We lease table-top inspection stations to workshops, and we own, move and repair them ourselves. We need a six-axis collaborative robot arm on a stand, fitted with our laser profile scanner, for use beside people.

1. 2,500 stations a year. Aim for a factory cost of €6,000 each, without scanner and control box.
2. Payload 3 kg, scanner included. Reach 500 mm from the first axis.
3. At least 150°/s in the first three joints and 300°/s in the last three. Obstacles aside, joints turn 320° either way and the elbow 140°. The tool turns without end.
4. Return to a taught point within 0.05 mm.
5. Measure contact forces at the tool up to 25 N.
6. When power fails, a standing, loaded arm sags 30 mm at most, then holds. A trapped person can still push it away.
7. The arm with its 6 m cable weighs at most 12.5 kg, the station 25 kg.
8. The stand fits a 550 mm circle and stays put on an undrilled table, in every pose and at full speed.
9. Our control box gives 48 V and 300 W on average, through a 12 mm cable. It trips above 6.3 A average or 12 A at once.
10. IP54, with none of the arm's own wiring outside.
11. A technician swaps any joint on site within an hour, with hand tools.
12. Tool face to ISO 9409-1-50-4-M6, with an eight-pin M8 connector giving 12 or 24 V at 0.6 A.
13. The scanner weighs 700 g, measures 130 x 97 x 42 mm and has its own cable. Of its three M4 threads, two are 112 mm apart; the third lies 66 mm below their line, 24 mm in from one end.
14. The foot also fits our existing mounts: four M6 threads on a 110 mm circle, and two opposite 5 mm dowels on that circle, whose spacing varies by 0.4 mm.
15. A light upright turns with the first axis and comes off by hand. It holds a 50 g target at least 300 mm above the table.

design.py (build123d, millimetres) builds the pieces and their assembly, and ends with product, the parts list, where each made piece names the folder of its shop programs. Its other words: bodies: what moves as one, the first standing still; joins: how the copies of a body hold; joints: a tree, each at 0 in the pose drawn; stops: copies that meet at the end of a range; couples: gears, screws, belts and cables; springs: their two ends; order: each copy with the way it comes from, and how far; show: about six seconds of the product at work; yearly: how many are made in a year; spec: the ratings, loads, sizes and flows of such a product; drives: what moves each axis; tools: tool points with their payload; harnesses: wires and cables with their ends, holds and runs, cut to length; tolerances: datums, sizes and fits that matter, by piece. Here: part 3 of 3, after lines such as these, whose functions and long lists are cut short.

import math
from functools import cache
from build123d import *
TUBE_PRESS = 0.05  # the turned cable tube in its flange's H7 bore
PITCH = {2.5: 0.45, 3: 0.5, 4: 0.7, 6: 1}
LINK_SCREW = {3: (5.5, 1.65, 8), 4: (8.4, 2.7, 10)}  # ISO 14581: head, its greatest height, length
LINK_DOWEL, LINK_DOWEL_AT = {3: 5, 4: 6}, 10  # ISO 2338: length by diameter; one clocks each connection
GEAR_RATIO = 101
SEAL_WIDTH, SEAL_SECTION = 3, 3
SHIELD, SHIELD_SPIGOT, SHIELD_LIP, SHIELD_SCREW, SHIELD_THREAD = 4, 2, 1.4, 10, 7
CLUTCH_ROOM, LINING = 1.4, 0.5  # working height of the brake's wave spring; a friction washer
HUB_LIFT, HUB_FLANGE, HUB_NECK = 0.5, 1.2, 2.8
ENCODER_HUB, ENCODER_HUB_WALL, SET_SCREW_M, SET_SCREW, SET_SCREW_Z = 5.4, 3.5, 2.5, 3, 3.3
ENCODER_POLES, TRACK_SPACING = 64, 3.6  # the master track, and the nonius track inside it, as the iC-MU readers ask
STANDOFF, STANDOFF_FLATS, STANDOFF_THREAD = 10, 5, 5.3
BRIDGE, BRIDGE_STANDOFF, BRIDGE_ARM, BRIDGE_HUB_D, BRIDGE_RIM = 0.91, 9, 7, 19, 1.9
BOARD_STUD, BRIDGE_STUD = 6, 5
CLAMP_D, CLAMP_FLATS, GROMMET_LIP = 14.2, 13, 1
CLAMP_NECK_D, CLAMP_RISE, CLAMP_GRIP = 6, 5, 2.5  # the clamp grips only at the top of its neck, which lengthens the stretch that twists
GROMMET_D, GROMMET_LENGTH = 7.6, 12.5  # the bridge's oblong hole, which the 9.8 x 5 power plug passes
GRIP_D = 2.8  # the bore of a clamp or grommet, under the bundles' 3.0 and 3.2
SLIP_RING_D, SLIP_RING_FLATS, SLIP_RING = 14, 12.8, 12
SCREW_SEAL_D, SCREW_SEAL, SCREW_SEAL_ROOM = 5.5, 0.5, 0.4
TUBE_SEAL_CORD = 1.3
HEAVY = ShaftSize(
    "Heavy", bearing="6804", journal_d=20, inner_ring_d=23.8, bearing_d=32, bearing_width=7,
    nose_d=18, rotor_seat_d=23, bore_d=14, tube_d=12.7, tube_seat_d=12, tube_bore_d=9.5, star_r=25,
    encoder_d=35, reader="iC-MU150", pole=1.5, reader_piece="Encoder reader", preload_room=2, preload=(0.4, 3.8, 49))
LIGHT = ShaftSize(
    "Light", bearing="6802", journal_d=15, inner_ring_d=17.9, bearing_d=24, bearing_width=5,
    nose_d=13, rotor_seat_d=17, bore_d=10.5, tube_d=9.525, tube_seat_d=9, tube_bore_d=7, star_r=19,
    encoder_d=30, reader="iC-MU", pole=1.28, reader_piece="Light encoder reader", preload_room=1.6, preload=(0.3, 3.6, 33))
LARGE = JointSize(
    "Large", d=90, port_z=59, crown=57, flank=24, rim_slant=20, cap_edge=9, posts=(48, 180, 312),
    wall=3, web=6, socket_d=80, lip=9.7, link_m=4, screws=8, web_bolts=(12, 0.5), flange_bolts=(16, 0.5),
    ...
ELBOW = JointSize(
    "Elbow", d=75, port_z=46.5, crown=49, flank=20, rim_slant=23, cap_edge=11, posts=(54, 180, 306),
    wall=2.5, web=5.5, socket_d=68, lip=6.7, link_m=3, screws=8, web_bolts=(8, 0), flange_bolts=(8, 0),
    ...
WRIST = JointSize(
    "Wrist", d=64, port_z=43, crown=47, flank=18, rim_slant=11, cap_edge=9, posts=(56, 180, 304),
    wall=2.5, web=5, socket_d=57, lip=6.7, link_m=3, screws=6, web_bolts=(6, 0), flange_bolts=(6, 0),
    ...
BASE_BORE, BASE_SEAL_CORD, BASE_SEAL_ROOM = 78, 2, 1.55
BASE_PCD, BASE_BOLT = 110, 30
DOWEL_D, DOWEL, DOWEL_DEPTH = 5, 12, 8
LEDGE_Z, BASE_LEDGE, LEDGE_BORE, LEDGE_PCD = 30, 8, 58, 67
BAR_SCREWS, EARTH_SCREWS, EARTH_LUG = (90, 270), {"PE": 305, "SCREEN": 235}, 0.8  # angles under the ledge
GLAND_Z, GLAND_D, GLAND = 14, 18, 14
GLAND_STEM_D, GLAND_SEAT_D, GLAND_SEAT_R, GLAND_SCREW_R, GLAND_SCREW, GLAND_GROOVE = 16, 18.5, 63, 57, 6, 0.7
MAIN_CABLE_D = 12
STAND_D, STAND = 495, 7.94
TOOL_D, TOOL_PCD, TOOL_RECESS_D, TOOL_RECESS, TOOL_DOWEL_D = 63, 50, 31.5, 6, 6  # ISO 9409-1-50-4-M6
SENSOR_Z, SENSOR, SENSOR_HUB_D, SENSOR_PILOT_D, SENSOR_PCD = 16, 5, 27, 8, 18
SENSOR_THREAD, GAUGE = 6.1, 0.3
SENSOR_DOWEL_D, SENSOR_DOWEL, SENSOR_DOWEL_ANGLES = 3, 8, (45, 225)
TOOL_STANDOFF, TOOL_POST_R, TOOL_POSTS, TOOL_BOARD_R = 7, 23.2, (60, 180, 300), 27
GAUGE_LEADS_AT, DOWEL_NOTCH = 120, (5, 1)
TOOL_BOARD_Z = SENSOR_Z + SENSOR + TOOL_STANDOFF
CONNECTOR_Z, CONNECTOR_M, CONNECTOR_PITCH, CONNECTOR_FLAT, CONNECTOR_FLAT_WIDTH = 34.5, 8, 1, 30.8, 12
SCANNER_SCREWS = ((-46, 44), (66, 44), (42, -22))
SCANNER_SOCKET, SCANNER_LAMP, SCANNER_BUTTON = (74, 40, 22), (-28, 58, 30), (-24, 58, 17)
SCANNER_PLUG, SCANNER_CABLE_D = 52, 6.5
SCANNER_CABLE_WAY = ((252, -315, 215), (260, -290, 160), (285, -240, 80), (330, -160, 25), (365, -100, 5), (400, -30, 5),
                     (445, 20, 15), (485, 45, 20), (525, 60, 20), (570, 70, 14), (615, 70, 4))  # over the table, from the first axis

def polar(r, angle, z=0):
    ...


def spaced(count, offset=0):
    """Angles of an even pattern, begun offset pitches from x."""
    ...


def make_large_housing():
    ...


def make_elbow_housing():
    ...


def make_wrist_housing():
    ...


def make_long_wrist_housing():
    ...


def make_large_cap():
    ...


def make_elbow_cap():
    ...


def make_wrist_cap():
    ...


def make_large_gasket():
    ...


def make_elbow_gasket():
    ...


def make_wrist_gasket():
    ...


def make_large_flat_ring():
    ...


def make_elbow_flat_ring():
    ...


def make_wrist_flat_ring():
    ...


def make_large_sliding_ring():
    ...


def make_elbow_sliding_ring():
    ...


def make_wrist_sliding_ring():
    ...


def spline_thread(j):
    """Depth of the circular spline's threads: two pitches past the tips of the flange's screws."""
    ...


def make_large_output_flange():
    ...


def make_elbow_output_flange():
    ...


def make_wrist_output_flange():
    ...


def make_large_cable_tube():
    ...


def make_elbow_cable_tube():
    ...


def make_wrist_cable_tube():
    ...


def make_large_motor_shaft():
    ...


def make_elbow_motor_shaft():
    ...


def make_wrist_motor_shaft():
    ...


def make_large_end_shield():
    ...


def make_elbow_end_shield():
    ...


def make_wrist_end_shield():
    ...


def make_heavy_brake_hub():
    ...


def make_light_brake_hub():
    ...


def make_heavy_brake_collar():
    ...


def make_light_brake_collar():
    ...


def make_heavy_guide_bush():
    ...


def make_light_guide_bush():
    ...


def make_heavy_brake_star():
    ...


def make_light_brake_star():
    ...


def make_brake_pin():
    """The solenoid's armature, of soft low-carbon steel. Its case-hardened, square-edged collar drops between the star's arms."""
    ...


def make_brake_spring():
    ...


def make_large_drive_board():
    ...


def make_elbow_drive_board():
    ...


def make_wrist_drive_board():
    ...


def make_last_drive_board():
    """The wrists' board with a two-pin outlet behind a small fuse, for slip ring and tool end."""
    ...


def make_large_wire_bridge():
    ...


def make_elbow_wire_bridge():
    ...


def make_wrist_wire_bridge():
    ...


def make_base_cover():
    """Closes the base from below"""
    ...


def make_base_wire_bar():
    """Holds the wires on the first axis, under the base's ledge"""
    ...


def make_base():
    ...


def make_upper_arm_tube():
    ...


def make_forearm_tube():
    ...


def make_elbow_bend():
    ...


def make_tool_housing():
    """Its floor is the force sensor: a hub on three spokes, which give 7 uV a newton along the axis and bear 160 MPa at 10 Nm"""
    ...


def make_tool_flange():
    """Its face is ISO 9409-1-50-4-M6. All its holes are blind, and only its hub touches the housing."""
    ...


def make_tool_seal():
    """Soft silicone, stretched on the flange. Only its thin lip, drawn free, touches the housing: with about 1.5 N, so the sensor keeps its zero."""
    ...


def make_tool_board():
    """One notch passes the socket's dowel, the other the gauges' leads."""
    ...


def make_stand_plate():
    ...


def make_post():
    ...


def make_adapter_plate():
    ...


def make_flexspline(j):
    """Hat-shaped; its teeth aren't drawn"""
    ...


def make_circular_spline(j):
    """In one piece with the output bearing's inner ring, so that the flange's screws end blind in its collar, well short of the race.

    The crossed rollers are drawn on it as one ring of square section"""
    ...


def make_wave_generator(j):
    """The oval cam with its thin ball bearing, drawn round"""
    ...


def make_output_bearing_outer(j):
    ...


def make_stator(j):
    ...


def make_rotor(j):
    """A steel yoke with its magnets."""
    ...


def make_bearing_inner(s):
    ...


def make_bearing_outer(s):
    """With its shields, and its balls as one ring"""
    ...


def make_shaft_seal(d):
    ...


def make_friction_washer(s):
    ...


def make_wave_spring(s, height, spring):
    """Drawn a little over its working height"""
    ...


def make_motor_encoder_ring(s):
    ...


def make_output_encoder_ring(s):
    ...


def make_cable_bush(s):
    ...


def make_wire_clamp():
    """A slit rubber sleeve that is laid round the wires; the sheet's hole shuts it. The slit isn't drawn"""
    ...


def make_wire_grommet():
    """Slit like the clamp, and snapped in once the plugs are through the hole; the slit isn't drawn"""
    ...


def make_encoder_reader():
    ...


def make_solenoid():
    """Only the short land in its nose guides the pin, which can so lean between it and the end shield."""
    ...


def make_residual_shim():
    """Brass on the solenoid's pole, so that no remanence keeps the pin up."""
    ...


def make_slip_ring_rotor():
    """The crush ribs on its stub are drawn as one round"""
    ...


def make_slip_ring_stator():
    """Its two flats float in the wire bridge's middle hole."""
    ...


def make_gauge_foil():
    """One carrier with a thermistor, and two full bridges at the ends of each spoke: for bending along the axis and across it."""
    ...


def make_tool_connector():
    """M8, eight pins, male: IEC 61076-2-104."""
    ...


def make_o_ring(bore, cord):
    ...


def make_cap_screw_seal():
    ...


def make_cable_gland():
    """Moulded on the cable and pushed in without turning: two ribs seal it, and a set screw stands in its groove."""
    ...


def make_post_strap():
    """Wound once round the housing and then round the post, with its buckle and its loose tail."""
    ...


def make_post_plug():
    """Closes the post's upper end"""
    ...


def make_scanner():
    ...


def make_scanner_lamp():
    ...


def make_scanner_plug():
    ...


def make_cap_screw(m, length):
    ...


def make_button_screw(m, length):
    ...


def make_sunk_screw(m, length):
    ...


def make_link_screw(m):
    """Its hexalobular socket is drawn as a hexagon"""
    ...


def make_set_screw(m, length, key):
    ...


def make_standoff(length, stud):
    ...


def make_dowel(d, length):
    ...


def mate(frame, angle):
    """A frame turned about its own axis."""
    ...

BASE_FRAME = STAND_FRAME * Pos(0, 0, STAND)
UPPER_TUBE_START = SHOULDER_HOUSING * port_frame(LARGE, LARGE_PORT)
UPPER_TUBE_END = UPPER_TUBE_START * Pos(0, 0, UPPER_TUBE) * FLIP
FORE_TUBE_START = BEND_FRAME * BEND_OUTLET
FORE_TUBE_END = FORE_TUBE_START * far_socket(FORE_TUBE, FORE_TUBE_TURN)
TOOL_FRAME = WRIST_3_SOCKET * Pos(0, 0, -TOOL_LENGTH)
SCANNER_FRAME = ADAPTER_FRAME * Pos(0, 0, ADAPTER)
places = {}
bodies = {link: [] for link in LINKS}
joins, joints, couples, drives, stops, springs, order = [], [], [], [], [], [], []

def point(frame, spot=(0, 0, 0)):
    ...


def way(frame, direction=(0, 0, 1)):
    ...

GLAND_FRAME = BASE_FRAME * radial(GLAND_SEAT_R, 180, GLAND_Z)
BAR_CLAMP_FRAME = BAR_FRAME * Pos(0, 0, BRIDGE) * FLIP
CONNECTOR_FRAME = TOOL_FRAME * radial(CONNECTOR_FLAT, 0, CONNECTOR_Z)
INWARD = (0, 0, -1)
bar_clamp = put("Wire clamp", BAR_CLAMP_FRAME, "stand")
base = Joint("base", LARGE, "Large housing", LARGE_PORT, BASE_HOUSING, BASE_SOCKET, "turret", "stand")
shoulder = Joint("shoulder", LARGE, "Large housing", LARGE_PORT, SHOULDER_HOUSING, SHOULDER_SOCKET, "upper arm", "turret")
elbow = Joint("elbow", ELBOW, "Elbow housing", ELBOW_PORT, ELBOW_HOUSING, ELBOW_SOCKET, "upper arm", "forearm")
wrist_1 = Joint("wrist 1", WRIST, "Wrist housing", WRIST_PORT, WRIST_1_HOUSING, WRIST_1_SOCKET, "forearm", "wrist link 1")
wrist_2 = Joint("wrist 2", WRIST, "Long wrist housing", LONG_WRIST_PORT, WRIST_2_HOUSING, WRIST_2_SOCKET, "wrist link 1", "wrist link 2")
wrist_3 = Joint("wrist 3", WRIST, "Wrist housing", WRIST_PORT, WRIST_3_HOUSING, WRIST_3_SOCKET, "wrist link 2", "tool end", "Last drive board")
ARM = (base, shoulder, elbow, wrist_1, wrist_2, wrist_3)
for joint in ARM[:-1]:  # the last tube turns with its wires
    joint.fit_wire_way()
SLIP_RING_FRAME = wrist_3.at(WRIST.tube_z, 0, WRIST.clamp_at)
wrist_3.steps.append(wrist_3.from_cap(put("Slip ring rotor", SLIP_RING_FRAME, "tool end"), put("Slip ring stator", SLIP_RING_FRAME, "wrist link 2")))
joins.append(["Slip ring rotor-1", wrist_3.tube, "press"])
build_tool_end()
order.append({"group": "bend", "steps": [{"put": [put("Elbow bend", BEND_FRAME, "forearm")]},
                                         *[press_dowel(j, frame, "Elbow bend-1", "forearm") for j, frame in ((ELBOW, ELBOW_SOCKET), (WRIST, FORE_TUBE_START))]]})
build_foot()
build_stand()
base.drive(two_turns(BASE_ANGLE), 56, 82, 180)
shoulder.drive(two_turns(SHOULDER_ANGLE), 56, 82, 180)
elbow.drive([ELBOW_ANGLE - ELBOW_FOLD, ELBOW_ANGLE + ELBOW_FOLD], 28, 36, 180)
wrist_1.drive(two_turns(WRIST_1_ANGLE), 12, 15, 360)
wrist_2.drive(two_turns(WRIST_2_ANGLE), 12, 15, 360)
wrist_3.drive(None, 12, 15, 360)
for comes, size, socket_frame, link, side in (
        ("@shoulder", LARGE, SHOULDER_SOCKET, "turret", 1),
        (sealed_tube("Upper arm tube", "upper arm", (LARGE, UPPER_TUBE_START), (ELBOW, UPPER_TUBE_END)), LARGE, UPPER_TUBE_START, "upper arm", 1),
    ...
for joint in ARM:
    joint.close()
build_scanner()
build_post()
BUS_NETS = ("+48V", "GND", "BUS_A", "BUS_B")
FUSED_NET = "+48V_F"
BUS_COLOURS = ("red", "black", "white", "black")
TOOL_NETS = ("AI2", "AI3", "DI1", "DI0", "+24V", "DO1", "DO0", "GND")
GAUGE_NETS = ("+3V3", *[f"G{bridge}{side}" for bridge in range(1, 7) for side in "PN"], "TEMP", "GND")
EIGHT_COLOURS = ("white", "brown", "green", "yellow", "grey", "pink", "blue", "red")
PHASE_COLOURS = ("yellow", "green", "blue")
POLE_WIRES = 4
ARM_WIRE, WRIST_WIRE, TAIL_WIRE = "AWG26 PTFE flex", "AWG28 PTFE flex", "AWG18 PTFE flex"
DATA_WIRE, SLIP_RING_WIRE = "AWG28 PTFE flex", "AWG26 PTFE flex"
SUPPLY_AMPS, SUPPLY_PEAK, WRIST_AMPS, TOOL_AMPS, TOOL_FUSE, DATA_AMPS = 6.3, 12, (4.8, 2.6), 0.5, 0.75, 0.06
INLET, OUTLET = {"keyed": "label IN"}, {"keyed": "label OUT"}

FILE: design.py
ARCHES = {LARGE: dict(J1=45, J2=24, J3=45, J4=24), ELBOW: dict(J1=36, J2=23, J3=36, J4=24), WRIST: dict(J1=32, J2=21, J3=32, J4=23)}  # plug to hold
harnesses = []


def spots(frame, *places_in_it):
    return [point(frame, spot) for spot in places_in_it]


def lead(copy, frame, spot, direction, across):
    """Where a bought unit's own wires leave it."""
    return {"on": copy, "by": "lead", "at": point(frame, spot), "out": way(frame, direction), "row": way(frame, across)}


def grip(copy, frame, z):
    """A clamp or grommet, which is shut after its wires are laid."""
    return {"by": copy, "at": point(frame, (0, 0, z)), "along": way(frame), "after": copy}


def twisted(*via):
    return {"via": list(via), "cover": "twisted"}


def board_plug(joint, ref):
    return {"board": joint.board, "ref": ref}


class Side:
    """Where the bus meets a joint's board: two plugs, their arches to a hold on the bridge, and the bundle's way on from there."""

    def __init__(self, joint, name, refs, hold, hold_r, arch_z, onward, **how):
        j = joint.size
        self.holds, self.onward, self.ends, self.runs = {name: hold}, onward, {}, []
        for pair, ref in zip(("power", "data"), refs):
            arch = (polar(j.plug_r, j.plugs[ref]) + (hold_r, 0)) / 2 + (0, 0, arch_z)
            via = [f"{name} {pair}", ARCHES[j][ref], point(joint.frame, arch), name]
            self.ends[f"{name} {pair}"] = board_plug(joint, ref) | how
            self.runs.append(via if pair == "power" else twisted(*via))


def shaft_side(joint, name, **how):
    """Through the clamp and the cable tube, and out at the flange.

    These wires belong to the joint. They are drawn in on the bench, the finished data plug first; the power plug's crimped contacts
    follow and get their housing there, and the joint's test run through the harness proves their polarity."""
    j = joint.size
    onward = spots(joint.frame, (0, 0, j.tube_z / 2), (0, 0, -j.flange - 2))
    side = Side(joint, name, ("J1", "J3"), grip(joint.clamp, joint.clamp_frame, CLAMP_RISE + CLAMP_GRIP / 2), 0, j.bridge_z + 11, onward, **how)
    side.ends[f"{name} power"]["fitted_in_place"] = True
    return side


def port_side(joint, name, **how):
    """In at the side port, up the notches of end shield and board and through the bridge. Both plugs pass, in and out."""
    j = joint.size
    onward = spots(joint.at(0, j.board_r - 3.2), (0, 0, j.board_z), (0, 0, j.deck_z + 2))
    hold = grip(joint.grommet, joint.grommet_frame, BRIDGE / 2)
    return Side(joint, name, ("J2", "J4"), hold, j.grommet_r, j.bridge_z + 7, onward, after=joint.grommet, **how)


def bus_pins(name):
    """The pins of a side's two plugs, by net: 48 V is the power plug's odd row, and ground its even one."""
    rows = [[f"{name} power.{2 * k + first}" for k in range(POLE_WIRES)] for first in (1, 2)]
    return [*rows, [f"{name} data.1"], [f"{name} data.2"]]


def bus_wires(starts, ends, power_wire, amps):
    sizes = [(power_wire, amps / POLE_WIRES)] * 2 + [(DATA_WIRE, DATA_AMPS)] * 2
    return [[net, start, end, f"{size} {colour}", current]
            for net, here, there, (size, current), colour in zip(BUS_NETS, starts, ends, sizes, BUS_COLOURS) for start, end in zip(here, there)]


def wire_link(near, far, through, power_wire, amps, length, between=()):
    """From one joint's board to the next, between two holds, so that no plug is worked; through is the joint whose shaft it passes."""
    start, end = [(shaft_side if joint is through else port_side)(joint, name, **label) for joint, name, label in ((near, "near", OUTLET), (far, "far", INLET))]
    via = ["near", length, *start.onward, *between, *reversed(end.onward), "far"]
    harnesses.append({
        "name": f"Bus to {far.name}", "after": through.bush if through else f"@{far.name}", "ends": start.ends | end.ends,
        "holds": start.holds | end.holds, "runs": [*start.runs, via if through else twisted(*via), *end.runs],
        "wires": bus_wires(bus_pins("near"), bus_pins("far"), power_wire, amps)})


def wire_motor(joint, size, amps, length):
    j = joint.size
    frame, z, way_r = joint.at(0, 0, j.leads_at), j.stack_z + j.stack + j.winding / 2, j.board_r - 3.2
    arch = (Vector(way_r, 0) + polar(j.plug_r, j.plugs["J5"] - j.leads_at)) / 2 + (0, 0, j.post_z + 1)
    harnesses.append({
        "name": f"Motor of {joint.name}", "after": joint.stator,
        "ends": {"motor": lead(joint.stator, frame, (j.stator_d / 2 - 2, 0, z), (1, 0, 0), (0, 1, 0)),
                 "bridge": board_plug(joint, "J5") | {"after": joint.posts[0]}},
        "runs": [["motor", length, *spots(frame, (way_r, 0, j.shield_z), (way_r, 0, j.board_z + 8), arch), "bridge"]],
        "wires": [[phase, f"motor.{k}", f"bridge.{k}", f"{size} {colour}", amps] for k, (phase, colour) in enumerate(zip("UVW", PHASE_COLOURS), 1)]})


def base_plug(side):
    """One half of the plug pair under the base's cover, where the main cable is changed"""
    return {"by": "Mini-Fit 2x2", "at": point(BASE_FRAME, (4, 22, GLAND_Z)), "out": way(BASE_FRAME, (side, 0, 0)), "row": way(BASE_FRAME, (0, 1, 0))}


def wire_main_cable():
    """Of its 6 m, the piece that lies on the stand is drawn. Its data cores are a twisted pair; plug and lugs pass the gland's hole."""
    inward, lying = way(BASE_FRAME, (1, 0, 0)), STAND + MAIN_CABLE_D / 2 + 0.5
    cores = [("+48V", "plug.1", "1 mm2", "red", SUPPLY_AMPS), ("GND", "plug.2", "1 mm2", "black", SUPPLY_AMPS),
             ("BUS_A", "plug.3", "0.25 mm2", "white", DATA_AMPS), ("BUS_B", "plug.4", "0.25 mm2", "blue", DATA_AMPS),
             ("PE", "PE.1", "1 mm2", "green-yellow", 0), ("SCREEN", "SCREEN.1", "1 mm2", "grey", 0)]
    lugs = {net: {"on": "Base-1", "by": "ring M4", "at": point(BASE_FRAME, polar(LEDGE_PCD / 2, angle, LEDGE_Z)),
                  "out": way(BASE_FRAME, polar(-1, angle)), "row": way(BASE_FRAME, INWARD)} for net, angle in EARTH_SCREWS.items()}
    harnesses.append({
        "name": "Main cable", "after": "Cable gland-1",
        "ends": {"box": {"by": "open", "at": [-STAND_D / 2, -10, lying], "out": [1, 0, 0]}, "plug": base_plug(-1) | {"mates": "Base tail.plug"},
                 "jacket": {"by": "strip", "at": point(BASE_FRAME, (3 - BASE_BORE / 2, 0, GLAND_Z)), "along": inward}, **lugs},
        "holds": {"gland": {"by": "Cable gland-1", "at": point(GLAND_FRAME, (0, 0, 2)), "along": inward}},
        "runs": [["box", 190, [-190, -12, lying], [-135, -17, lying + 1], "gland", 29, "jacket"],
                 ["jacket", 40, "plug"], ["jacket", 60, "PE"], ["jacket", 42, "SCREEN"]],
        "cables": [{"kind": "4x1+2x0.25 screened robot cable", "d": MAIN_CABLE_D, "from": "box", "to": "jacket",
                    "cores": [[net, str(k), str(k), f"{colour} {size}", amps] for k, (net, _, size, colour, amps) in enumerate(cores, 1)]}],
        "wires": [[net, f"jacket.{k}", end, f"{size} flex {colour}", amps] for k, (net, end, size, colour, amps) in enumerate(cores, 1)]})


def wire_base_tail():
    """The base joint's wires, down the first axis. Below the bar each pole is spliced to one wire for the plug, which passes the bar's hole."""
    top = shaft_side(base, "top", **INLET)
    splice = {"by": "splice", "at": point(BASE_FRAME, (17, -4, GLAND_Z - 3)), "along": way(BASE_FRAME, (1, 0, 0))}
    starts = [["splice.1"] * POLE_WIRES, ["splice.2"] * POLE_WIRES, ["plug.3"], ["plug.4"]]
    harnesses.append({
        "name": "Base tail", "after": base.bush,
        "ends": {"plug": base_plug(1) | {"mates": "Main cable.plug", "after": bar_clamp}, "splice": splice, **top.ends},
        "holds": {"bar": grip(bar_clamp, BAR_CLAMP_FRAME, CLAMP_RISE + CLAMP_GRIP / 2), **top.holds},
        "runs": [twisted("plug", 37, "splice", 25, "bar"), ["bar", 180, *reversed(top.onward), "top"], *top.runs],
        "wires": [*[[BUS_NETS[k], f"plug.{k + 1}", f"splice.{k + 1}", f"{TAIL_WIRE} {BUS_COLOURS[k]}", SUPPLY_AMPS] for k in (0, 1)],
                  *bus_wires(starts, bus_pins("top"), ARM_WIRE, SUPPLY_AMPS)]})


def wire_tool_board(name, after, start, ref, via, size, cores):
    """A bought unit's leads to a plug on the tool board; cores are (net, colour, amps)."""
    harnesses.append({
        "name": name, "after": after, "ends": {"unit": start, "board": {"board": "Tool board-1", "ref": ref, "fitted_in_place": True}},
        "runs": [["unit", *via, "board"]],
        "wires": [[net, f"unit.{k}", f"board.{k}", f"{size} {colour}", amps] for k, (net, colour, amps) in enumerate(cores, 1)]})

def wire_tool_end():
    frame, top = wrist_3.frame, WRIST.tube_z + SLIP_RING - 2
    for pair, ref, length, nets, colours, amps in (("power", "J1", 17, (f"{FUSED_NET}>+48V", "GND"), BUS_COLOURS[:2], TOOL_AMPS),
                                                   ("data", "J3", 21, BUS_NETS[2:], BUS_COLOURS[2:], DATA_AMPS)):
        angle = WRIST.plugs[ref]
        cores = [[net, f"board {pair}.{pin}", f"ring {pair}.{pin}", f"{SLIP_RING_WIRE} {colour}", amps] for pin, net, colour in zip((1, 2), nets, colours)]
        harnesses.append({
            "name": f"{pair.title()} to slip ring", "after": "Slip ring stator-1",
            "ends": {f"board {pair}": board_plug(wrist_3, ref) | OUTLET,
                     f"ring {pair}": lead("Slip ring stator-1", frame, polar(SLIP_RING_D / 2, angle, top), polar(1, angle), polar(1, angle + 90))},
            "runs": [[f"board {pair}", length, f"ring {pair}"]], "wires": cores})

    service_loop = [polar(r, angle, TOOL_BOARD_Z + z) for r, angle, z in ((0, 0, 16), (7, 20, 10), (16, 60, 10), (20, 100, 10), (19, 140, 7))]
    rotor = lead("Slip ring rotor-1", SLIP_RING_FRAME, (0, 0, -5), INWARD, (1, 0, 0))
    wire_tool_board("Slip ring leads", "@wrist 3", rotor, "J1", [150, *spots(TOOL_FRAME, *service_loop)], SLIP_RING_WIRE,
                    zip(BUS_NETS, BUS_COLOURS, (TOOL_AMPS, TOOL_AMPS, DATA_AMPS, DATA_AMPS)))
    connector = lead("Tool connector-1", CONNECTOR_FRAME, (0, 0, -5), INWARD, (0, 1, 0))
    wire_tool_board("Tool connector leads", "Tool connector-1", connector, "J2", [22], "AWG28 PTFE",
                    zip(TOOL_NETS, EIGHT_COLOURS, (0.01,) * 4 + (0.6,) * 4))
    gauges = lead("Gauge foil-1", mate(TOOL_FRAME, GAUGE_LEADS_AT), (SENSOR_HUB_D / 2 + 1, 0, SENSOR_Z + SENSOR + GAUGE), (0, 0, 1), (0, 1, 0))
    wire_tool_board("Gauge leads", "Tool board-1", gauges, "J3", [22, point(TOOL_FRAME, (-4, 11, TOOL_BOARD_Z + 5))], "AWG30 PTFE",
                    zip(GAUGE_NETS, 2 * EIGHT_COLOURS, (0.02,) * len(GAUGE_NETS)))


def wire_scanner():
    """It hangs from its plug and lies loose on the table, drawn as far as the table's edge. A scanning program keeps within its slack."""
    plug = Vector(SCANNER_SOCKET) + (SCANNER_PLUG, 0, 0)
    *loop, table_edge = map(list, SCANNER_CABLE_WAY)
    harnesses.append({
        "name": "Scanner cable", "after": "Scanner plug-1",
        "ends": {"scanner": {"on": "Scanner-1", "drawn": "Scanner plug-1", "by": "M12 8", "at": point(SCANNER_FRAME, plug), "out": way(SCANNER_FRAME, (1, 0, 0))},
                 "computer": {"by": "open", "at": table_edge, "out": [-1, 0, 0]}},
        "runs": [{"via": ["scanner", 705, *loop, "computer"], "dressed": True}],
        "cables": [{"kind": "8x0.14 sensor cable", "d": SCANNER_CABLE_D, "from": "scanner", "to": "computer", "amps": 0.25}]})


wire_main_cable()
wire_base_tail()
wire_link(base, shoulder, shoulder, ARM_WIRE, SUPPLY_AMPS, 154)
wire_link(shoulder, elbow, None, ARM_WIRE, SUPPLY_AMPS, 240, [point(UPPER_TUBE_START), point(UPPER_TUBE_END)])
wire_link(elbow, wrist_1, elbow, ARM_WIRE, SUPPLY_AMPS, 336, [point(FORE_TUBE_START), point(FORE_TUBE_END)])
wire_link(wrist_1, wrist_2, wrist_1, WRIST_WIRE, WRIST_AMPS[0], 147)
wire_link(wrist_2, wrist_3, wrist_2, WRIST_WIRE, WRIST_AMPS[1], 130)
MOTOR_LEADS = {LARGE: ("AWG20 PTFE", 6.5, 78), ELBOW: ("AWG22 PTFE", 3, 65), WRIST: ("AWG22 PTFE", 2.8, 60)}  # wire, amps, length
for joint in ARM:
    wire_motor(joint, *MOTOR_LEADS[joint.size])
wire_tool_end()
wire_scanner()

# ================================================================ parts list
GREY, BLUE, BRIGHT = "#66686b paint", "#9cc3e4 plastic", "aluminium"


def made(name, material, finish):
    return {name: {"folder": name.lower().replace(" ", "_"), "material": material, "finish": finish}}


def bought(name, text, material, finish, grams, **more):
    return {name: {"bought": text, "material": material, "finish": finish, "grams": grams, **more}}


def thread(m, start, end, male=False, pitch=None):
    return {"male": male, "d": m, "pitch": pitch or PITCH[m], "from": list(start), "to": list(end)}


def standoff(name, length, stud):
    threads = [thread(3, (0, 0, 0), (0, 0, -stud), True), thread(3, (0, 0, length), (0, 0, length - STANDOFF_THREAD))]
    return bought(name, f"hexagon standoff M3 x {length}, male-female", "brass", "nickel", round(0.17 * length, 1), threads=threads)


def wave_spring(name, s, height, spring):
    strip, free, rate = spring
    text = f"wave spring for a {s.bearing_d} mm bore, {strip} thick, {free:.1f} free, {rate * (free - height):.0f} N at {height}"
    return bought(name, text, "spring steel", "blackened steel", round(0.06 * strip * s.bearing_d, 1), flexible=True)


def joint_pieces(j, motor, gear, stator, rotor, flexspline, spline, generator, outer):
    """motor, gear: their ratings; the rest: grams, estimated from the sizes."""
    gear = f"hollow strain wave reducer, size {j.gear}, {GEAR_RATIO}:1, hat type with a crossed roller bearing on its circular spline, made to order, {j.gear_d} across, {gear}"
    motor = f"frameless servo motor {j.stator_d} x {j.stack}, 48 V, {motor}"
    holes = [thread(j.gear_m, polar(j.spline_pcd / 2, angle), polar(j.spline_pcd / 2, angle, spline_thread(j))) for angle in spaced(*j.flange_bolts)]
    return {
        **made(f"{j.name} housing", "aluminium A380", GREY),
        **made(f"{j.name} cap", "PC-ABS", BLUE),
        **made(f"{j.name} gasket", "foam", "black rubber"),  # closed-cell EPDM, self-adhesive on one side
        **made(f"{j.name} flat ring", "rubber NBR", "black rubber"),
        **made(f"{j.name} sliding ring", "PTFE", "white plastic"),
        **made(f"{j.name} output flange", "aluminium 6061-T6", BRIGHT),
        **made(f"{j.name} cable tube", "stainless steel 304", "stainless steel"),
        **made(f"{j.name} motor shaft", "steel C45", "steel"),
        **made(f"{j.name} end shield", "aluminium 6061-T6", BRIGHT),
        **made(f"{j.name} drive board", "FR4", "green plastic"),
        **made(f"{j.name} wire bridge", "galvanised steel DX51D", "zinc steel"),
        **bought(f"{j.name} stator", motor, "steel", "copper", stator),
        **bought(f"{j.name} rotor", motor, "steel", "nickel", rotor),
        **bought(f"{j.name} flexspline", gear, "steel", "steel", flexspline),
        **bought(f"{j.name} circular spline", gear, "steel", "steel", spline, threads=holes),
        **bought(f"{j.name} wave generator", gear, "steel", "steel", generator),
        **bought(f"{j.name} output bearing outer", gear, "steel", "steel", outer),
        f"{j.name} gear screw": {"bought": f"ISO4762 M{j.gear_m}x{j.gear_screw}"},
        f"{j.name} flange screw": {"bought": f"ISO4762 M{j.gear_m}x{j.flange_screw}"},
        f"{j.name} tube seal": {"bought": f"ORING {j.socket_d}x{TUBE_SEAL_CORD}"},
        **wave_spring(f"{j.name} clutch wave spring", j.shaft, CLUTCH_ROOM, j.clutch),
        **standoff(f"{j.name} cap post", j.post, BRIDGE_STUD)}


def shaft_pieces(s, ring_grams):
    def seal(d):
        return f"shaft seal {d} x {d + 2 * SEAL_SECTION} x {SEAL_WIDTH} NBR"

    tracks = f"nonius, {ENCODER_POLES // 2} pole pairs of {s.pole} mm poles"
    hub = thread(SET_SCREW_M, *[(0, s.tube_seat_d / 2 + wall, SET_SCREW_Z) for wall in (ENCODER_HUB_WALL, 0)])
    return {
        **made(f"{s.name} brake hub", "free-cutting steel 11SMnPb30", "blackened steel"),
        **made(f"{s.name} brake collar", "free-cutting steel 11SMnPb30", "blackened steel"),
        **made(f"{s.name} guide bush", "PTFE", "white plastic"),
        **made(f"{s.name} brake star", "steel C45", "blackened steel"),
        f"{s.name} bearing inner": {"bought": f"BEARING {s.bearing}"},
        f"{s.name} bearing outer": {"bought": f"BEARING {s.bearing}"},
        **bought(f"{s.name} web seal", seal(s.journal_d), "rubber NBR", "black rubber", 2),
        **bought(f"{s.name} nose seal", seal(s.nose_d), "rubber NBR", "black rubber", 2),
        **wave_spring(f"{s.name} preload wave spring", s, s.preload_room, s.preload),
        **bought(f"{s.name} friction washer", f"friction washer {s.neck_d + 0.2:.1f} x {s.bearing_d} x {LINING}, graphite bronze, friction 0.2 dry", "bronze", "brass",
                 round(s.bearing_d ** 2 / 750, 1)),
        **bought(s.reader_piece, f"magnetic encoder chip {s.reader} for {s.pole} mm poles, DFN16 5 x 5, 5 V", "plastic", "black plastic", 0.1),
        **bought(f"{s.name} cable bush", f"flanged cable bush for a {s.tube_bore_d} mm bore", "PVC", "black plastic", 0.1),
        **bought(f"{s.name} motor encoder ring", f"magnetic encoder ring {s.ring_seat_d} x {s.encoder_d}, {tracks}", "steel", "dark grey plastic", ring_grams),
        **bought(f"{s.name} output encoder ring", f"absolute magnetic encoder ring {s.tube_seat_d} x {s.encoder_d} with hub, {tracks}", "steel", "dark grey plastic",
                 ring_grams + 6, threads=[hub])}


def link_screw(m):
    _, height, length = LINK_SCREW[m]
    return bought(f"Link screw M{m}", f"countersunk hexalobular screw ISO 14581 M{m}x{length}", "steel", "zinc steel", round(0.06 * m * m, 1),
                  threads=[thread(m, (0, 0, -height), (0, 0, -length), True)])


SOLENOID_NAME = "open-frame pull solenoid with residual shim, 30 ohm, class F, 1.4 N at 2 mm and 0.4 A: pulled in on 48 V for 20 ms, then held at 0.5 W"
SCANNER_NAME = "laser profile scanner, 405 nm, 24 V 6 W"
pieces = {
    **made("Stand plate", "mild steel S235", "zinc steel"),
    **made("Base", "aluminium 6061-T6", BRIGHT),
    **made("Base cover", "aluminium 6061-T6", BRIGHT),
    **made("Base wire bar", "galvanised steel DX51D", "zinc steel"),
    "Base seal": {"bought": f"ORING {BASE_BORE}x{BASE_SEAL_CORD}"},
    **made("Upper arm tube", "aluminium 6061-T6", BRIGHT),
    **made("Elbow bend", "aluminium A356", GREY),
    **made("Forearm tube", "aluminium 6061-T6", BRIGHT),
    **made("Long wrist housing", "aluminium A380", GREY),
    **made("Last drive board", "FR4", "green plastic"),
    **joint_pieces(LARGE, "0.8 Nm at 6.5 A", "high-torque series, 64 Nm on average", 265, 95, 60, 215, 90, 233),
    **joint_pieces(ELBOW, "0.4 Nm at 3 A", "39 Nm on average", 120, 50, 34, 119, 62, 148),
    **joint_pieces(WRIST, "0.18 Nm at 2.8 A", "high-torque series, 14 Nm on average", 68, 20, 22, 70, 35, 84),
    **shaft_pieces(HEAVY, 8),
    **shaft_pieces(LIGHT, 6),
    **made("Brake pin", "free-cutting steel 11SMnPb30", "steel"),
    **made("Brake spring", "spring steel", "steel"),
    **bought("Brake solenoid", SOLENOID_NAME, "steel", "blue plastic", 8),
    **bought("Residual shim", SOLENOID_NAME, "brass", "brass", 0.02),
    **bought("Wire clamp", f"slit sleeve grommet for a double-D hole {CLAMP_D} x {CLAMP_FLATS}, bore {GRIP_D}", "rubber NBR", "black rubber", 0.9),
    **bought("Wire grommet", f"slit oval grommet for a hole {GROMMET_LENGTH} x {GROMMET_D}, bore {GRIP_D}", "rubber NBR", "black rubber", 0.3),
    "Encoder set screw": {"bought": f"ISO4026 M{SET_SCREW_M}x{SET_SCREW}"},
    **standoff("Board standoff", STANDOFF, SHIELD),
    **standoff("Bridge standoff", BRIDGE_STANDOFF, BOARD_STUD),
    **{f"Link dowel {d}": {"bought": f"ISO2338 {d}x{length}"} for d, length in LINK_DOWEL.items()},
    **link_screw(3),
    **link_screw(4),
    "Shield screw": {"bought": f"ISO7380 M3x{SHIELD_SCREW}"},
    "Cap screw": {"bought": "ISO7380 M3x6"},
    **bought("Cap screw seal", f"flat seal 3 x {SCREW_SEAL_D} x {SCREW_SEAL} NBR", "rubber NBR", "black rubber", 0.01),
    "Base bolt": {"bought": f"ISO7380 M6x{BASE_BOLT}"},
    "Base dowel": {"bought": f"ISO2338 {DOWEL_D}x{DOWEL}"},
    **bought("Cable gland", f"push-in cable gland and bend sleeve for a {GLAND_STEM_D} mm hole, moulded on the {MAIN_CABLE_D} mm cable", "TPU", "black plastic", 4),
    "Gland set screw": {"bought": f"ISO4026 M4x{GLAND_SCREW}"},
    "Earth screw": {"bought": "ISO7380 M4x8"},
    **bought("Slip ring rotor", "capsule slip ring, 4 ways, 48 V 2 A", "plastic", "brass", 2),
    **bought("Slip ring stator", "capsule slip ring, 4 ways, 48 V 2 A", "plastic", "black plastic", 4),
    **made("Tool housing", "aluminium 7075-T6", BRIGHT),
    **made("Tool flange", "aluminium 7075-T6", BRIGHT),
    **made("Tool board", "FR4", "green plastic"),
    **made("Tool seal", "silicone", "black rubber"),  # 40 Shore A
    "Sensor screw": {"bought": "ISO4762 M4x10"},
    "Sensor dowel": {"bought": f"ISO2338 {SENSOR_DOWEL_D}x{SENSOR_DOWEL}"},
    **bought("Gauge foil", "strain gauge foil, six full bridges, 1000 ohm, matched to aluminium, with a 10k thermistor", "plastic", "orange plastic", 0.2),
    **standoff("Tool standoff", TOOL_STANDOFF, SENSOR),
    **bought("Tool connector", "panel connector M8, 8 pins, male, 30 V 1.5 A", "brass", "nickel", 4,
             threads=[thread(CONNECTOR_M, (0, 0, 0), (0, 0, -5), True, CONNECTOR_PITCH)]),
    **made("Adapter plate", "aluminium 6061-T6", BRIGHT),
    "Adapter screw": {"bought": "ISO10642 M6x12"},
    "Tool dowel": {"bought": f"ISO2338 {TOOL_DOWEL_D}x10"},
    **bought("Scanner", SCANNER_NAME, "aluminium", "black paint", 700,
             threads=[*[thread(4, (*spot, 0), (*spot, 9)) for spot in SCANNER_SCREWS],
                      thread(12, SCANNER_SOCKET, Vector(SCANNER_SOCKET) + (10, 0, 0), True, 1)]),
    **bought("Scanner lamp", SCANNER_NAME, "plastic", "#5fe6b0 plastic", 0.3),
    "Scanner screw": {"bought": "ISO10642 M4x12", "finish": "zinc steel"},
    **bought("Scanner plug", "cable plug M12, 8 pins", "plastic", "black plastic", 20, threads=[thread(12, (0, 0, 1), (0, 0, 10), pitch=1)]),
    **made("Post", "aluminium 6063-T6", "black paint"),
    **bought("Post plug", "ribbed tube plug 19 mm", "PE", "black plastic", 1.5),
    **bought("Post strap", "webbing strap 12 mm with buckle", "fabric", "black fabric", 10),
}


def seat_tolerance(d, z, size):
    return {"features": [{"at": [d / 2, 0, z], "size": size}]}


# Only their press fits hold these pieces, so their seats are turned one grade closer.
tolerances = {
    **{f"{j.name} cable tube": seat_tolerance(j.shaft.tube_seat_d + TUBE_PRESS, -(j.flange + SEAL_WIDTH) / 2, "h7") for j in (LARGE, ELBOW, WRIST)},
    **{f"{s.name} brake {ring}": seat_tolerance(s.nose_d, HUB_FLANGE, "H7") for s in (HEAVY, LIGHT) for ring in ("hub", "collar")},
}


def copies(name, piece):
    return [place * piece for place in places[name]]


if __name__ == "__main__":
    assembly = Compound(children=[
        *copies("Stand plate", make_stand_plate()),  # Stand plate
        *copies("Base", make_base()),  # Base
        *copies("Base cover", make_base_cover()),  # Base cover
        *copies("Base wire bar", make_base_wire_bar()),  # Base wire bar
        *copies("Upper arm tube", make_upper_arm_tube()),  # Upper arm tube
        *copies("Elbow bend", make_elbow_bend()),  # Elbow bend
        *copies("Forearm tube", make_forearm_tube()),  # Forearm tube
        *copies("Long wrist housing", make_long_wrist_housing()),  # Long wrist housing
        *copies("Large housing", make_large_housing()),  # Large housing
        *copies("Large cap", make_large_cap()),  # Large cap
        *copies("Large gasket", make_large_gasket()),  # Large gasket
        *copies("Large flat ring", make_large_flat_ring()),  # Large flat ring
        *copies("Large sliding ring", make_large_sliding_ring()),  # Large sliding ring
        *copies("Large output flange", make_large_output_flange()),  # Large output flange
        *copies("Large cable tube", make_large_cable_tube()),  # Large cable tube
        *copies("Large motor shaft", make_large_motor_shaft()),  # Large motor shaft
        *copies("Large end shield", make_large_end_shield()),  # Large end shield
        *copies("Large drive board", make_large_drive_board()),  # Large drive board
        *copies("Large wire bridge", make_large_wire_bridge()),  # Large wire bridge
        *copies("Large stator", make_stator(LARGE)),  # Large stator
        *copies("Large rotor", make_rotor(LARGE)),  # Large rotor
        *copies("Large flexspline", make_flexspline(LARGE)),  # Large flexspline
        *copies("Large circular spline", make_circular_spline(LARGE)),  # Large circular spline
        *copies("Large wave generator", make_wave_generator(LARGE)),  # Large wave generator
        *copies("Large output bearing outer", make_output_bearing_outer(LARGE)),  # Large output bearing outer
        *copies("Large gear screw", make_cap_screw(LARGE.gear_m, LARGE.gear_screw)),  # Large gear screw
        *copies("Large flange screw", make_cap_screw(LARGE.gear_m, LARGE.flange_screw)),  # Large flange screw
        *copies("Large cap post", make_standoff(LARGE.post, BRIDGE_STUD)),  # Large cap post
        *copies("Large tube seal", make_o_ring(LARGE.socket_d, TUBE_SEAL_CORD)),  # Large tube seal
        *copies("Large clutch wave spring", make_wave_spring(LARGE.shaft, CLUTCH_ROOM, LARGE.clutch)),  # Large clutch wave spring
        *copies("Elbow housing", make_elbow_housing()),  # Elbow housing
        *copies("Elbow cap", make_elbow_cap()),  # Elbow cap
        *copies("Elbow gasket", make_elbow_gasket()),  # Elbow gasket
        *copies("Elbow flat ring", make_elbow_flat_ring()),  # Elbow flat ring
        *copies("Elbow sliding ring", make_elbow_sliding_ring()),  # Elbow sliding ring
        *copies("Elbow output flange", make_elbow_output_flange()),  # Elbow output flange
        *copies("Elbow cable tube", make_elbow_cable_tube()),  # Elbow cable tube
        *copies("Elbow motor shaft", make_elbow_motor_shaft()),  # Elbow motor shaft
        *copies("Elbow end shield", make_elbow_end_shield()),  # Elbow end shield
        *copies("Elbow drive board", make_elbow_drive_board()),  # Elbow drive board
        *copies("Elbow wire bridge", make_elbow_wire_bridge()),  # Elbow wire bridge
        *copies("Elbow stator", make_stator(ELBOW)),  # Elbow stator
        *copies("Elbow rotor", make_rotor(ELBOW)),  # Elbow rotor
        *copies("Elbow flexspline", make_flexspline(ELBOW)),  # Elbow flexspline
        *copies("Elbow circular spline", make_circular_spline(ELBOW)),  # Elbow circular spline
        *copies("Elbow wave generator", make_wave_generator(ELBOW)),  # Elbow wave generator
        *copies("Elbow output bearing outer", make_output_bearing_outer(ELBOW)),  # Elbow output bearing outer
        *copies("Elbow gear screw", make_cap_screw(ELBOW.gear_m, ELBOW.gear_screw)),  # Elbow gear screw
        *copies("Elbow flange screw", make_cap_screw(ELBOW.gear_m, ELBOW.flange_screw)),  # Elbow flange screw
        *copies("Elbow cap post", make_standoff(ELBOW.post, BRIDGE_STUD)),  # Elbow cap post
        *copies("Elbow tube seal", make_o_ring(ELBOW.socket_d, TUBE_SEAL_CORD)),  # Elbow tube seal
        *copies("Elbow clutch wave spring", make_wave_spring(ELBOW.shaft, CLUTCH_ROOM, ELBOW.clutch)),  # Elbow clutch wave spring
        *copies("Wrist housing", make_wrist_housing()),  # Wrist housing
        *copies("Wrist cap", make_wrist_cap()),  # Wrist cap
        *copies("Wrist gasket", make_wrist_gasket()),  # Wrist gasket
        *copies("Wrist flat ring", make_wrist_flat_ring()),  # Wrist flat ring
        *copies("Wrist sliding ring", make_wrist_sliding_ring()),  # Wrist sliding ring
        *copies("Wrist output flange", make_wrist_output_flange()),  # Wrist output flange
        *copies("Wrist cable tube", make_wrist_cable_tube()),  # Wrist cable tube
        *copies("Wrist motor shaft", make_wrist_motor_shaft()),  # Wrist motor shaft
        *copies("Wrist end shield", make_wrist_end_shield()),  # Wrist end shield
        *copies("Wrist drive board", make_wrist_drive_board()),  # Wrist drive board
        *copies("Last drive board", make_last_drive_board()),  # Last drive board
        *copies("Wrist wire bridge", make_wrist_wire_bridge()),  # Wrist wire bridge
        *copies("Wrist stator", make_stator(WRIST)),  # Wrist stator
        *copies("Wrist rotor", make_rotor(WRIST)),  # Wrist rotor
        *copies("Wrist flexspline", make_flexspline(WRIST)),  # Wrist flexspline
        *copies("Wrist circular spline", make_circular_spline(WRIST)),  # Wrist circular spline
        *copies("Wrist wave generator", make_wave_generator(WRIST)),  # Wrist wave generator
        *copies("Wrist output bearing outer", make_output_bearing_outer(WRIST)),  # Wrist output bearing outer
        *copies("Wrist gear screw", make_cap_screw(WRIST.gear_m, WRIST.gear_screw)),  # Wrist gear screw
        *copies("Wrist flange screw", make_cap_screw(WRIST.gear_m, WRIST.flange_screw)),  # Wrist flange screw
        *copies("Wrist cap post", make_standoff(WRIST.post, BRIDGE_STUD)),  # Wrist cap post
        *copies("Wrist tube seal", make_o_ring(WRIST.socket_d, TUBE_SEAL_CORD)),  # Wrist tube seal
        *copies("Wrist clutch wave spring", make_wave_spring(WRIST.shaft, CLUTCH_ROOM, WRIST.clutch)),  # Wrist clutch wave spring
        *copies("Heavy brake hub", make_heavy_brake_hub()),  # Heavy brake hub
        *copies("Heavy brake star", make_heavy_brake_star()),  # Heavy brake star
        *copies("Heavy friction washer", make_friction_washer(HEAVY)),  # Heavy friction washer
        *copies("Heavy brake collar", make_heavy_brake_collar()),  # Heavy brake collar
        *copies("Heavy guide bush", make_heavy_guide_bush()),  # Heavy guide bush
        *copies("Heavy preload wave spring", make_wave_spring(HEAVY, HEAVY.preload_room, HEAVY.preload)),  # Heavy preload wave spring
        *copies("Heavy bearing inner", make_bearing_inner(HEAVY)),  # Heavy bearing inner
        *copies("Heavy bearing outer", make_bearing_outer(HEAVY)),  # Heavy bearing outer
        *copies("Heavy motor encoder ring", make_motor_encoder_ring(HEAVY)),  # Heavy motor encoder ring
        *copies("Heavy output encoder ring", make_output_encoder_ring(HEAVY)),  # Heavy output encoder ring
        *copies("Heavy cable bush", make_cable_bush(HEAVY)),  # Heavy cable bush
        *copies("Heavy web seal", make_shaft_seal(HEAVY.journal_d)),  # Heavy web seal
        *copies("Heavy nose seal", make_shaft_seal(HEAVY.nose_d)),  # Heavy nose seal
        *copies("Light brake hub", make_light_brake_hub()),  # Light brake hub
        *copies("Light brake star", make_light_brake_star()),  # Light brake star
        *copies("Light friction washer", make_friction_washer(LIGHT)),  # Light friction washer
        *copies("Light brake collar", make_light_brake_collar()),  # Light brake collar
        *copies("Light guide bush", make_light_guide_bush()),  # Light guide bush
        *copies("Light preload wave spring", make_wave_spring(LIGHT, LIGHT.preload_room, LIGHT.preload)),  # Light preload wave spring
        *copies("Light bearing inner", make_bearing_inner(LIGHT)),  # Light bearing inner
        *copies("Light bearing outer", make_bearing_outer(LIGHT)),  # Light bearing outer
        *copies("Light motor encoder ring", make_motor_encoder_ring(LIGHT)),  # Light motor encoder ring
        *copies("Light output encoder ring", make_output_encoder_ring(LIGHT)),  # Light output encoder ring
        *copies("Light cable bush", make_cable_bush(LIGHT)),  # Light cable bush
        *copies("Light web seal", make_shaft_seal(LIGHT.journal_d)),  # Light web seal
        *copies("Light nose seal", make_shaft_seal(LIGHT.nose_d)),  # Light nose seal
        *copies("Brake pin", make_brake_pin()),  # Brake pin
        *copies("Brake spring", make_brake_spring()),  # Brake spring
        *copies("Brake solenoid", make_solenoid()),  # Brake solenoid
        *copies("Residual shim", make_residual_shim()),  # Residual shim
        *copies("Wire clamp", make_wire_clamp()),  # Wire clamp
        *copies("Wire grommet", make_wire_grommet()),  # Wire grommet
        *copies("Encoder reader", make_encoder_reader()),  # Encoder reader
        *copies("Light encoder reader", make_encoder_reader()),  # Light encoder reader
        *copies("Encoder set screw", make_set_screw(SET_SCREW_M, SET_SCREW, 1.3)),  # Encoder set screw
        *copies("Board standoff", make_standoff(STANDOFF, SHIELD)),  # Board standoff
        *copies("Bridge standoff", make_standoff(BRIDGE_STANDOFF, BOARD_STUD)),  # Bridge standoff
        *copies("Link dowel 3", make_dowel(3, LINK_DOWEL[3])),  # Link dowel 3
        *copies("Link dowel 4", make_dowel(4, LINK_DOWEL[4])),  # Link dowel 4
        *copies("Link screw M3", make_link_screw(3)),  # Link screw M3
        *copies("Link screw M4", make_link_screw(4)),  # Link screw M4
        *copies("Shield screw", make_button_screw(3, SHIELD_SCREW)),  # Shield screw
        *copies("Cap screw", make_button_screw(3, 6)),  # Cap screw
        *copies("Cap screw seal", make_cap_screw_seal()),  # Cap screw seal
        *copies("Base bolt", make_button_screw(6, BASE_BOLT)),  # Base bolt
        *copies("Base dowel", make_dowel(DOWEL_D, DOWEL)),  # Base dowel
        *copies("Base seal", make_o_ring(BASE_BORE, BASE_SEAL_CORD)),  # Base seal
        *copies("Cable gland", make_cable_gland()),  # Cable gland
        *copies("Gland set screw", make_set_screw(4, GLAND_SCREW, 2)),  # Gland set screw
        *copies("Earth screw", make_button_screw(4, 8)),  # Earth screw
        *copies("Slip ring rotor", make_slip_ring_rotor()),  # Slip ring rotor
        *copies("Slip ring stator", make_slip_ring_stator()),  # Slip ring stator
        *copies("Tool housing", make_tool_housing()),  # Tool housing
        *copies("Tool flange", make_tool_flange()),  # Tool flange
        *copies("Tool board", make_tool_board()),  # Tool board
        *copies("Tool seal", make_tool_seal()),  # Tool seal
        *copies("Sensor dowel", make_dowel(SENSOR_DOWEL_D, SENSOR_DOWEL)),  # Sensor dowel
        *copies("Sensor screw", make_cap_screw(4, 10)),  # Sensor screw
        *copies("Gauge foil", make_gauge_foil()),  # Gauge foil
        *copies("Tool standoff", make_standoff(TOOL_STANDOFF, SENSOR)),  # Tool standoff
        *copies("Tool connector", make_tool_connector()),  # Tool connector
        *copies("Adapter plate", make_adapter_plate()),  # Adapter plate
        *copies("Adapter screw", make_sunk_screw(6, 12)),  # Adapter screw
        *copies("Tool dowel", make_dowel(TOOL_DOWEL_D, 10)),  # Tool dowel
        *copies("Scanner", make_scanner()),  # Scanner
        *copies("Scanner lamp", make_scanner_lamp()),  # Scanner lamp
        *copies("Scanner screw", make_sunk_screw(4, 12)),  # Scanner screw
        *copies("Scanner plug", make_scanner_plug()),  # Scanner plug
        *copies("Post", make_post()),  # Post
        *copies("Post plug", make_post_plug()),  # Post plug
        *copies("Post strap", make_post_strap()),  # Post strap
    ])

ARM_GRAMS, STAND_GRAMS, TOOLING_GRAMS = 11200, 8700, 1050

product = {
    "name": "Six-axis collaborative arm, 3 kg, with stand and laser scanner",
    "yearly": 2500,
    "pieces": pieces,
    "bodies": bodies,
    "joins": joins,
    "joints": joints,
    "stops": stops,
    "couples": couples,
    "springs": springs,
    "drives": drives,
    "tools": [{"on": "Tool flange-1", "at": point(TOOL_FRAME), "payload_kg": 3}],  # scanner and adapter take 1 kg of it
    "tolerances": tolerances,
    "harnesses": harnesses,
    "order": order,
    "show": [
        {"move": {"base": 30, "wrist 2": 15}, "seconds": 1.2},
        {"move": {"base": 55, "shoulder": -38, "elbow": -15, "wrist 1": -20, "wrist 2": -30, "wrist 3": 110}, "seconds": 1.4},
        {"move": {"wrist 3": -75}, "seconds": 1.4},
        {"move": {"base": 30, "shoulder": -14, "elbow": -26, "wrist 1": -12, "wrist 2": 0, "wrist 3": 0}, "seconds": 1.2},
        {"move": {"base": 0, "shoulder": 0, "elbow": 0, "wrist 1": 0}, "seconds": 1.2}],
    "spec": {"grams": ARM_GRAMS + STAND_GRAMS + TOOLING_GRAMS, "volts": 48, "watts": 300, "ip": 54,
             "mates": [["Tool flange-1", f"PCD {TOOL_PCD}"], ["Base-1", f"PCD {BASE_PCD}"]]},
}
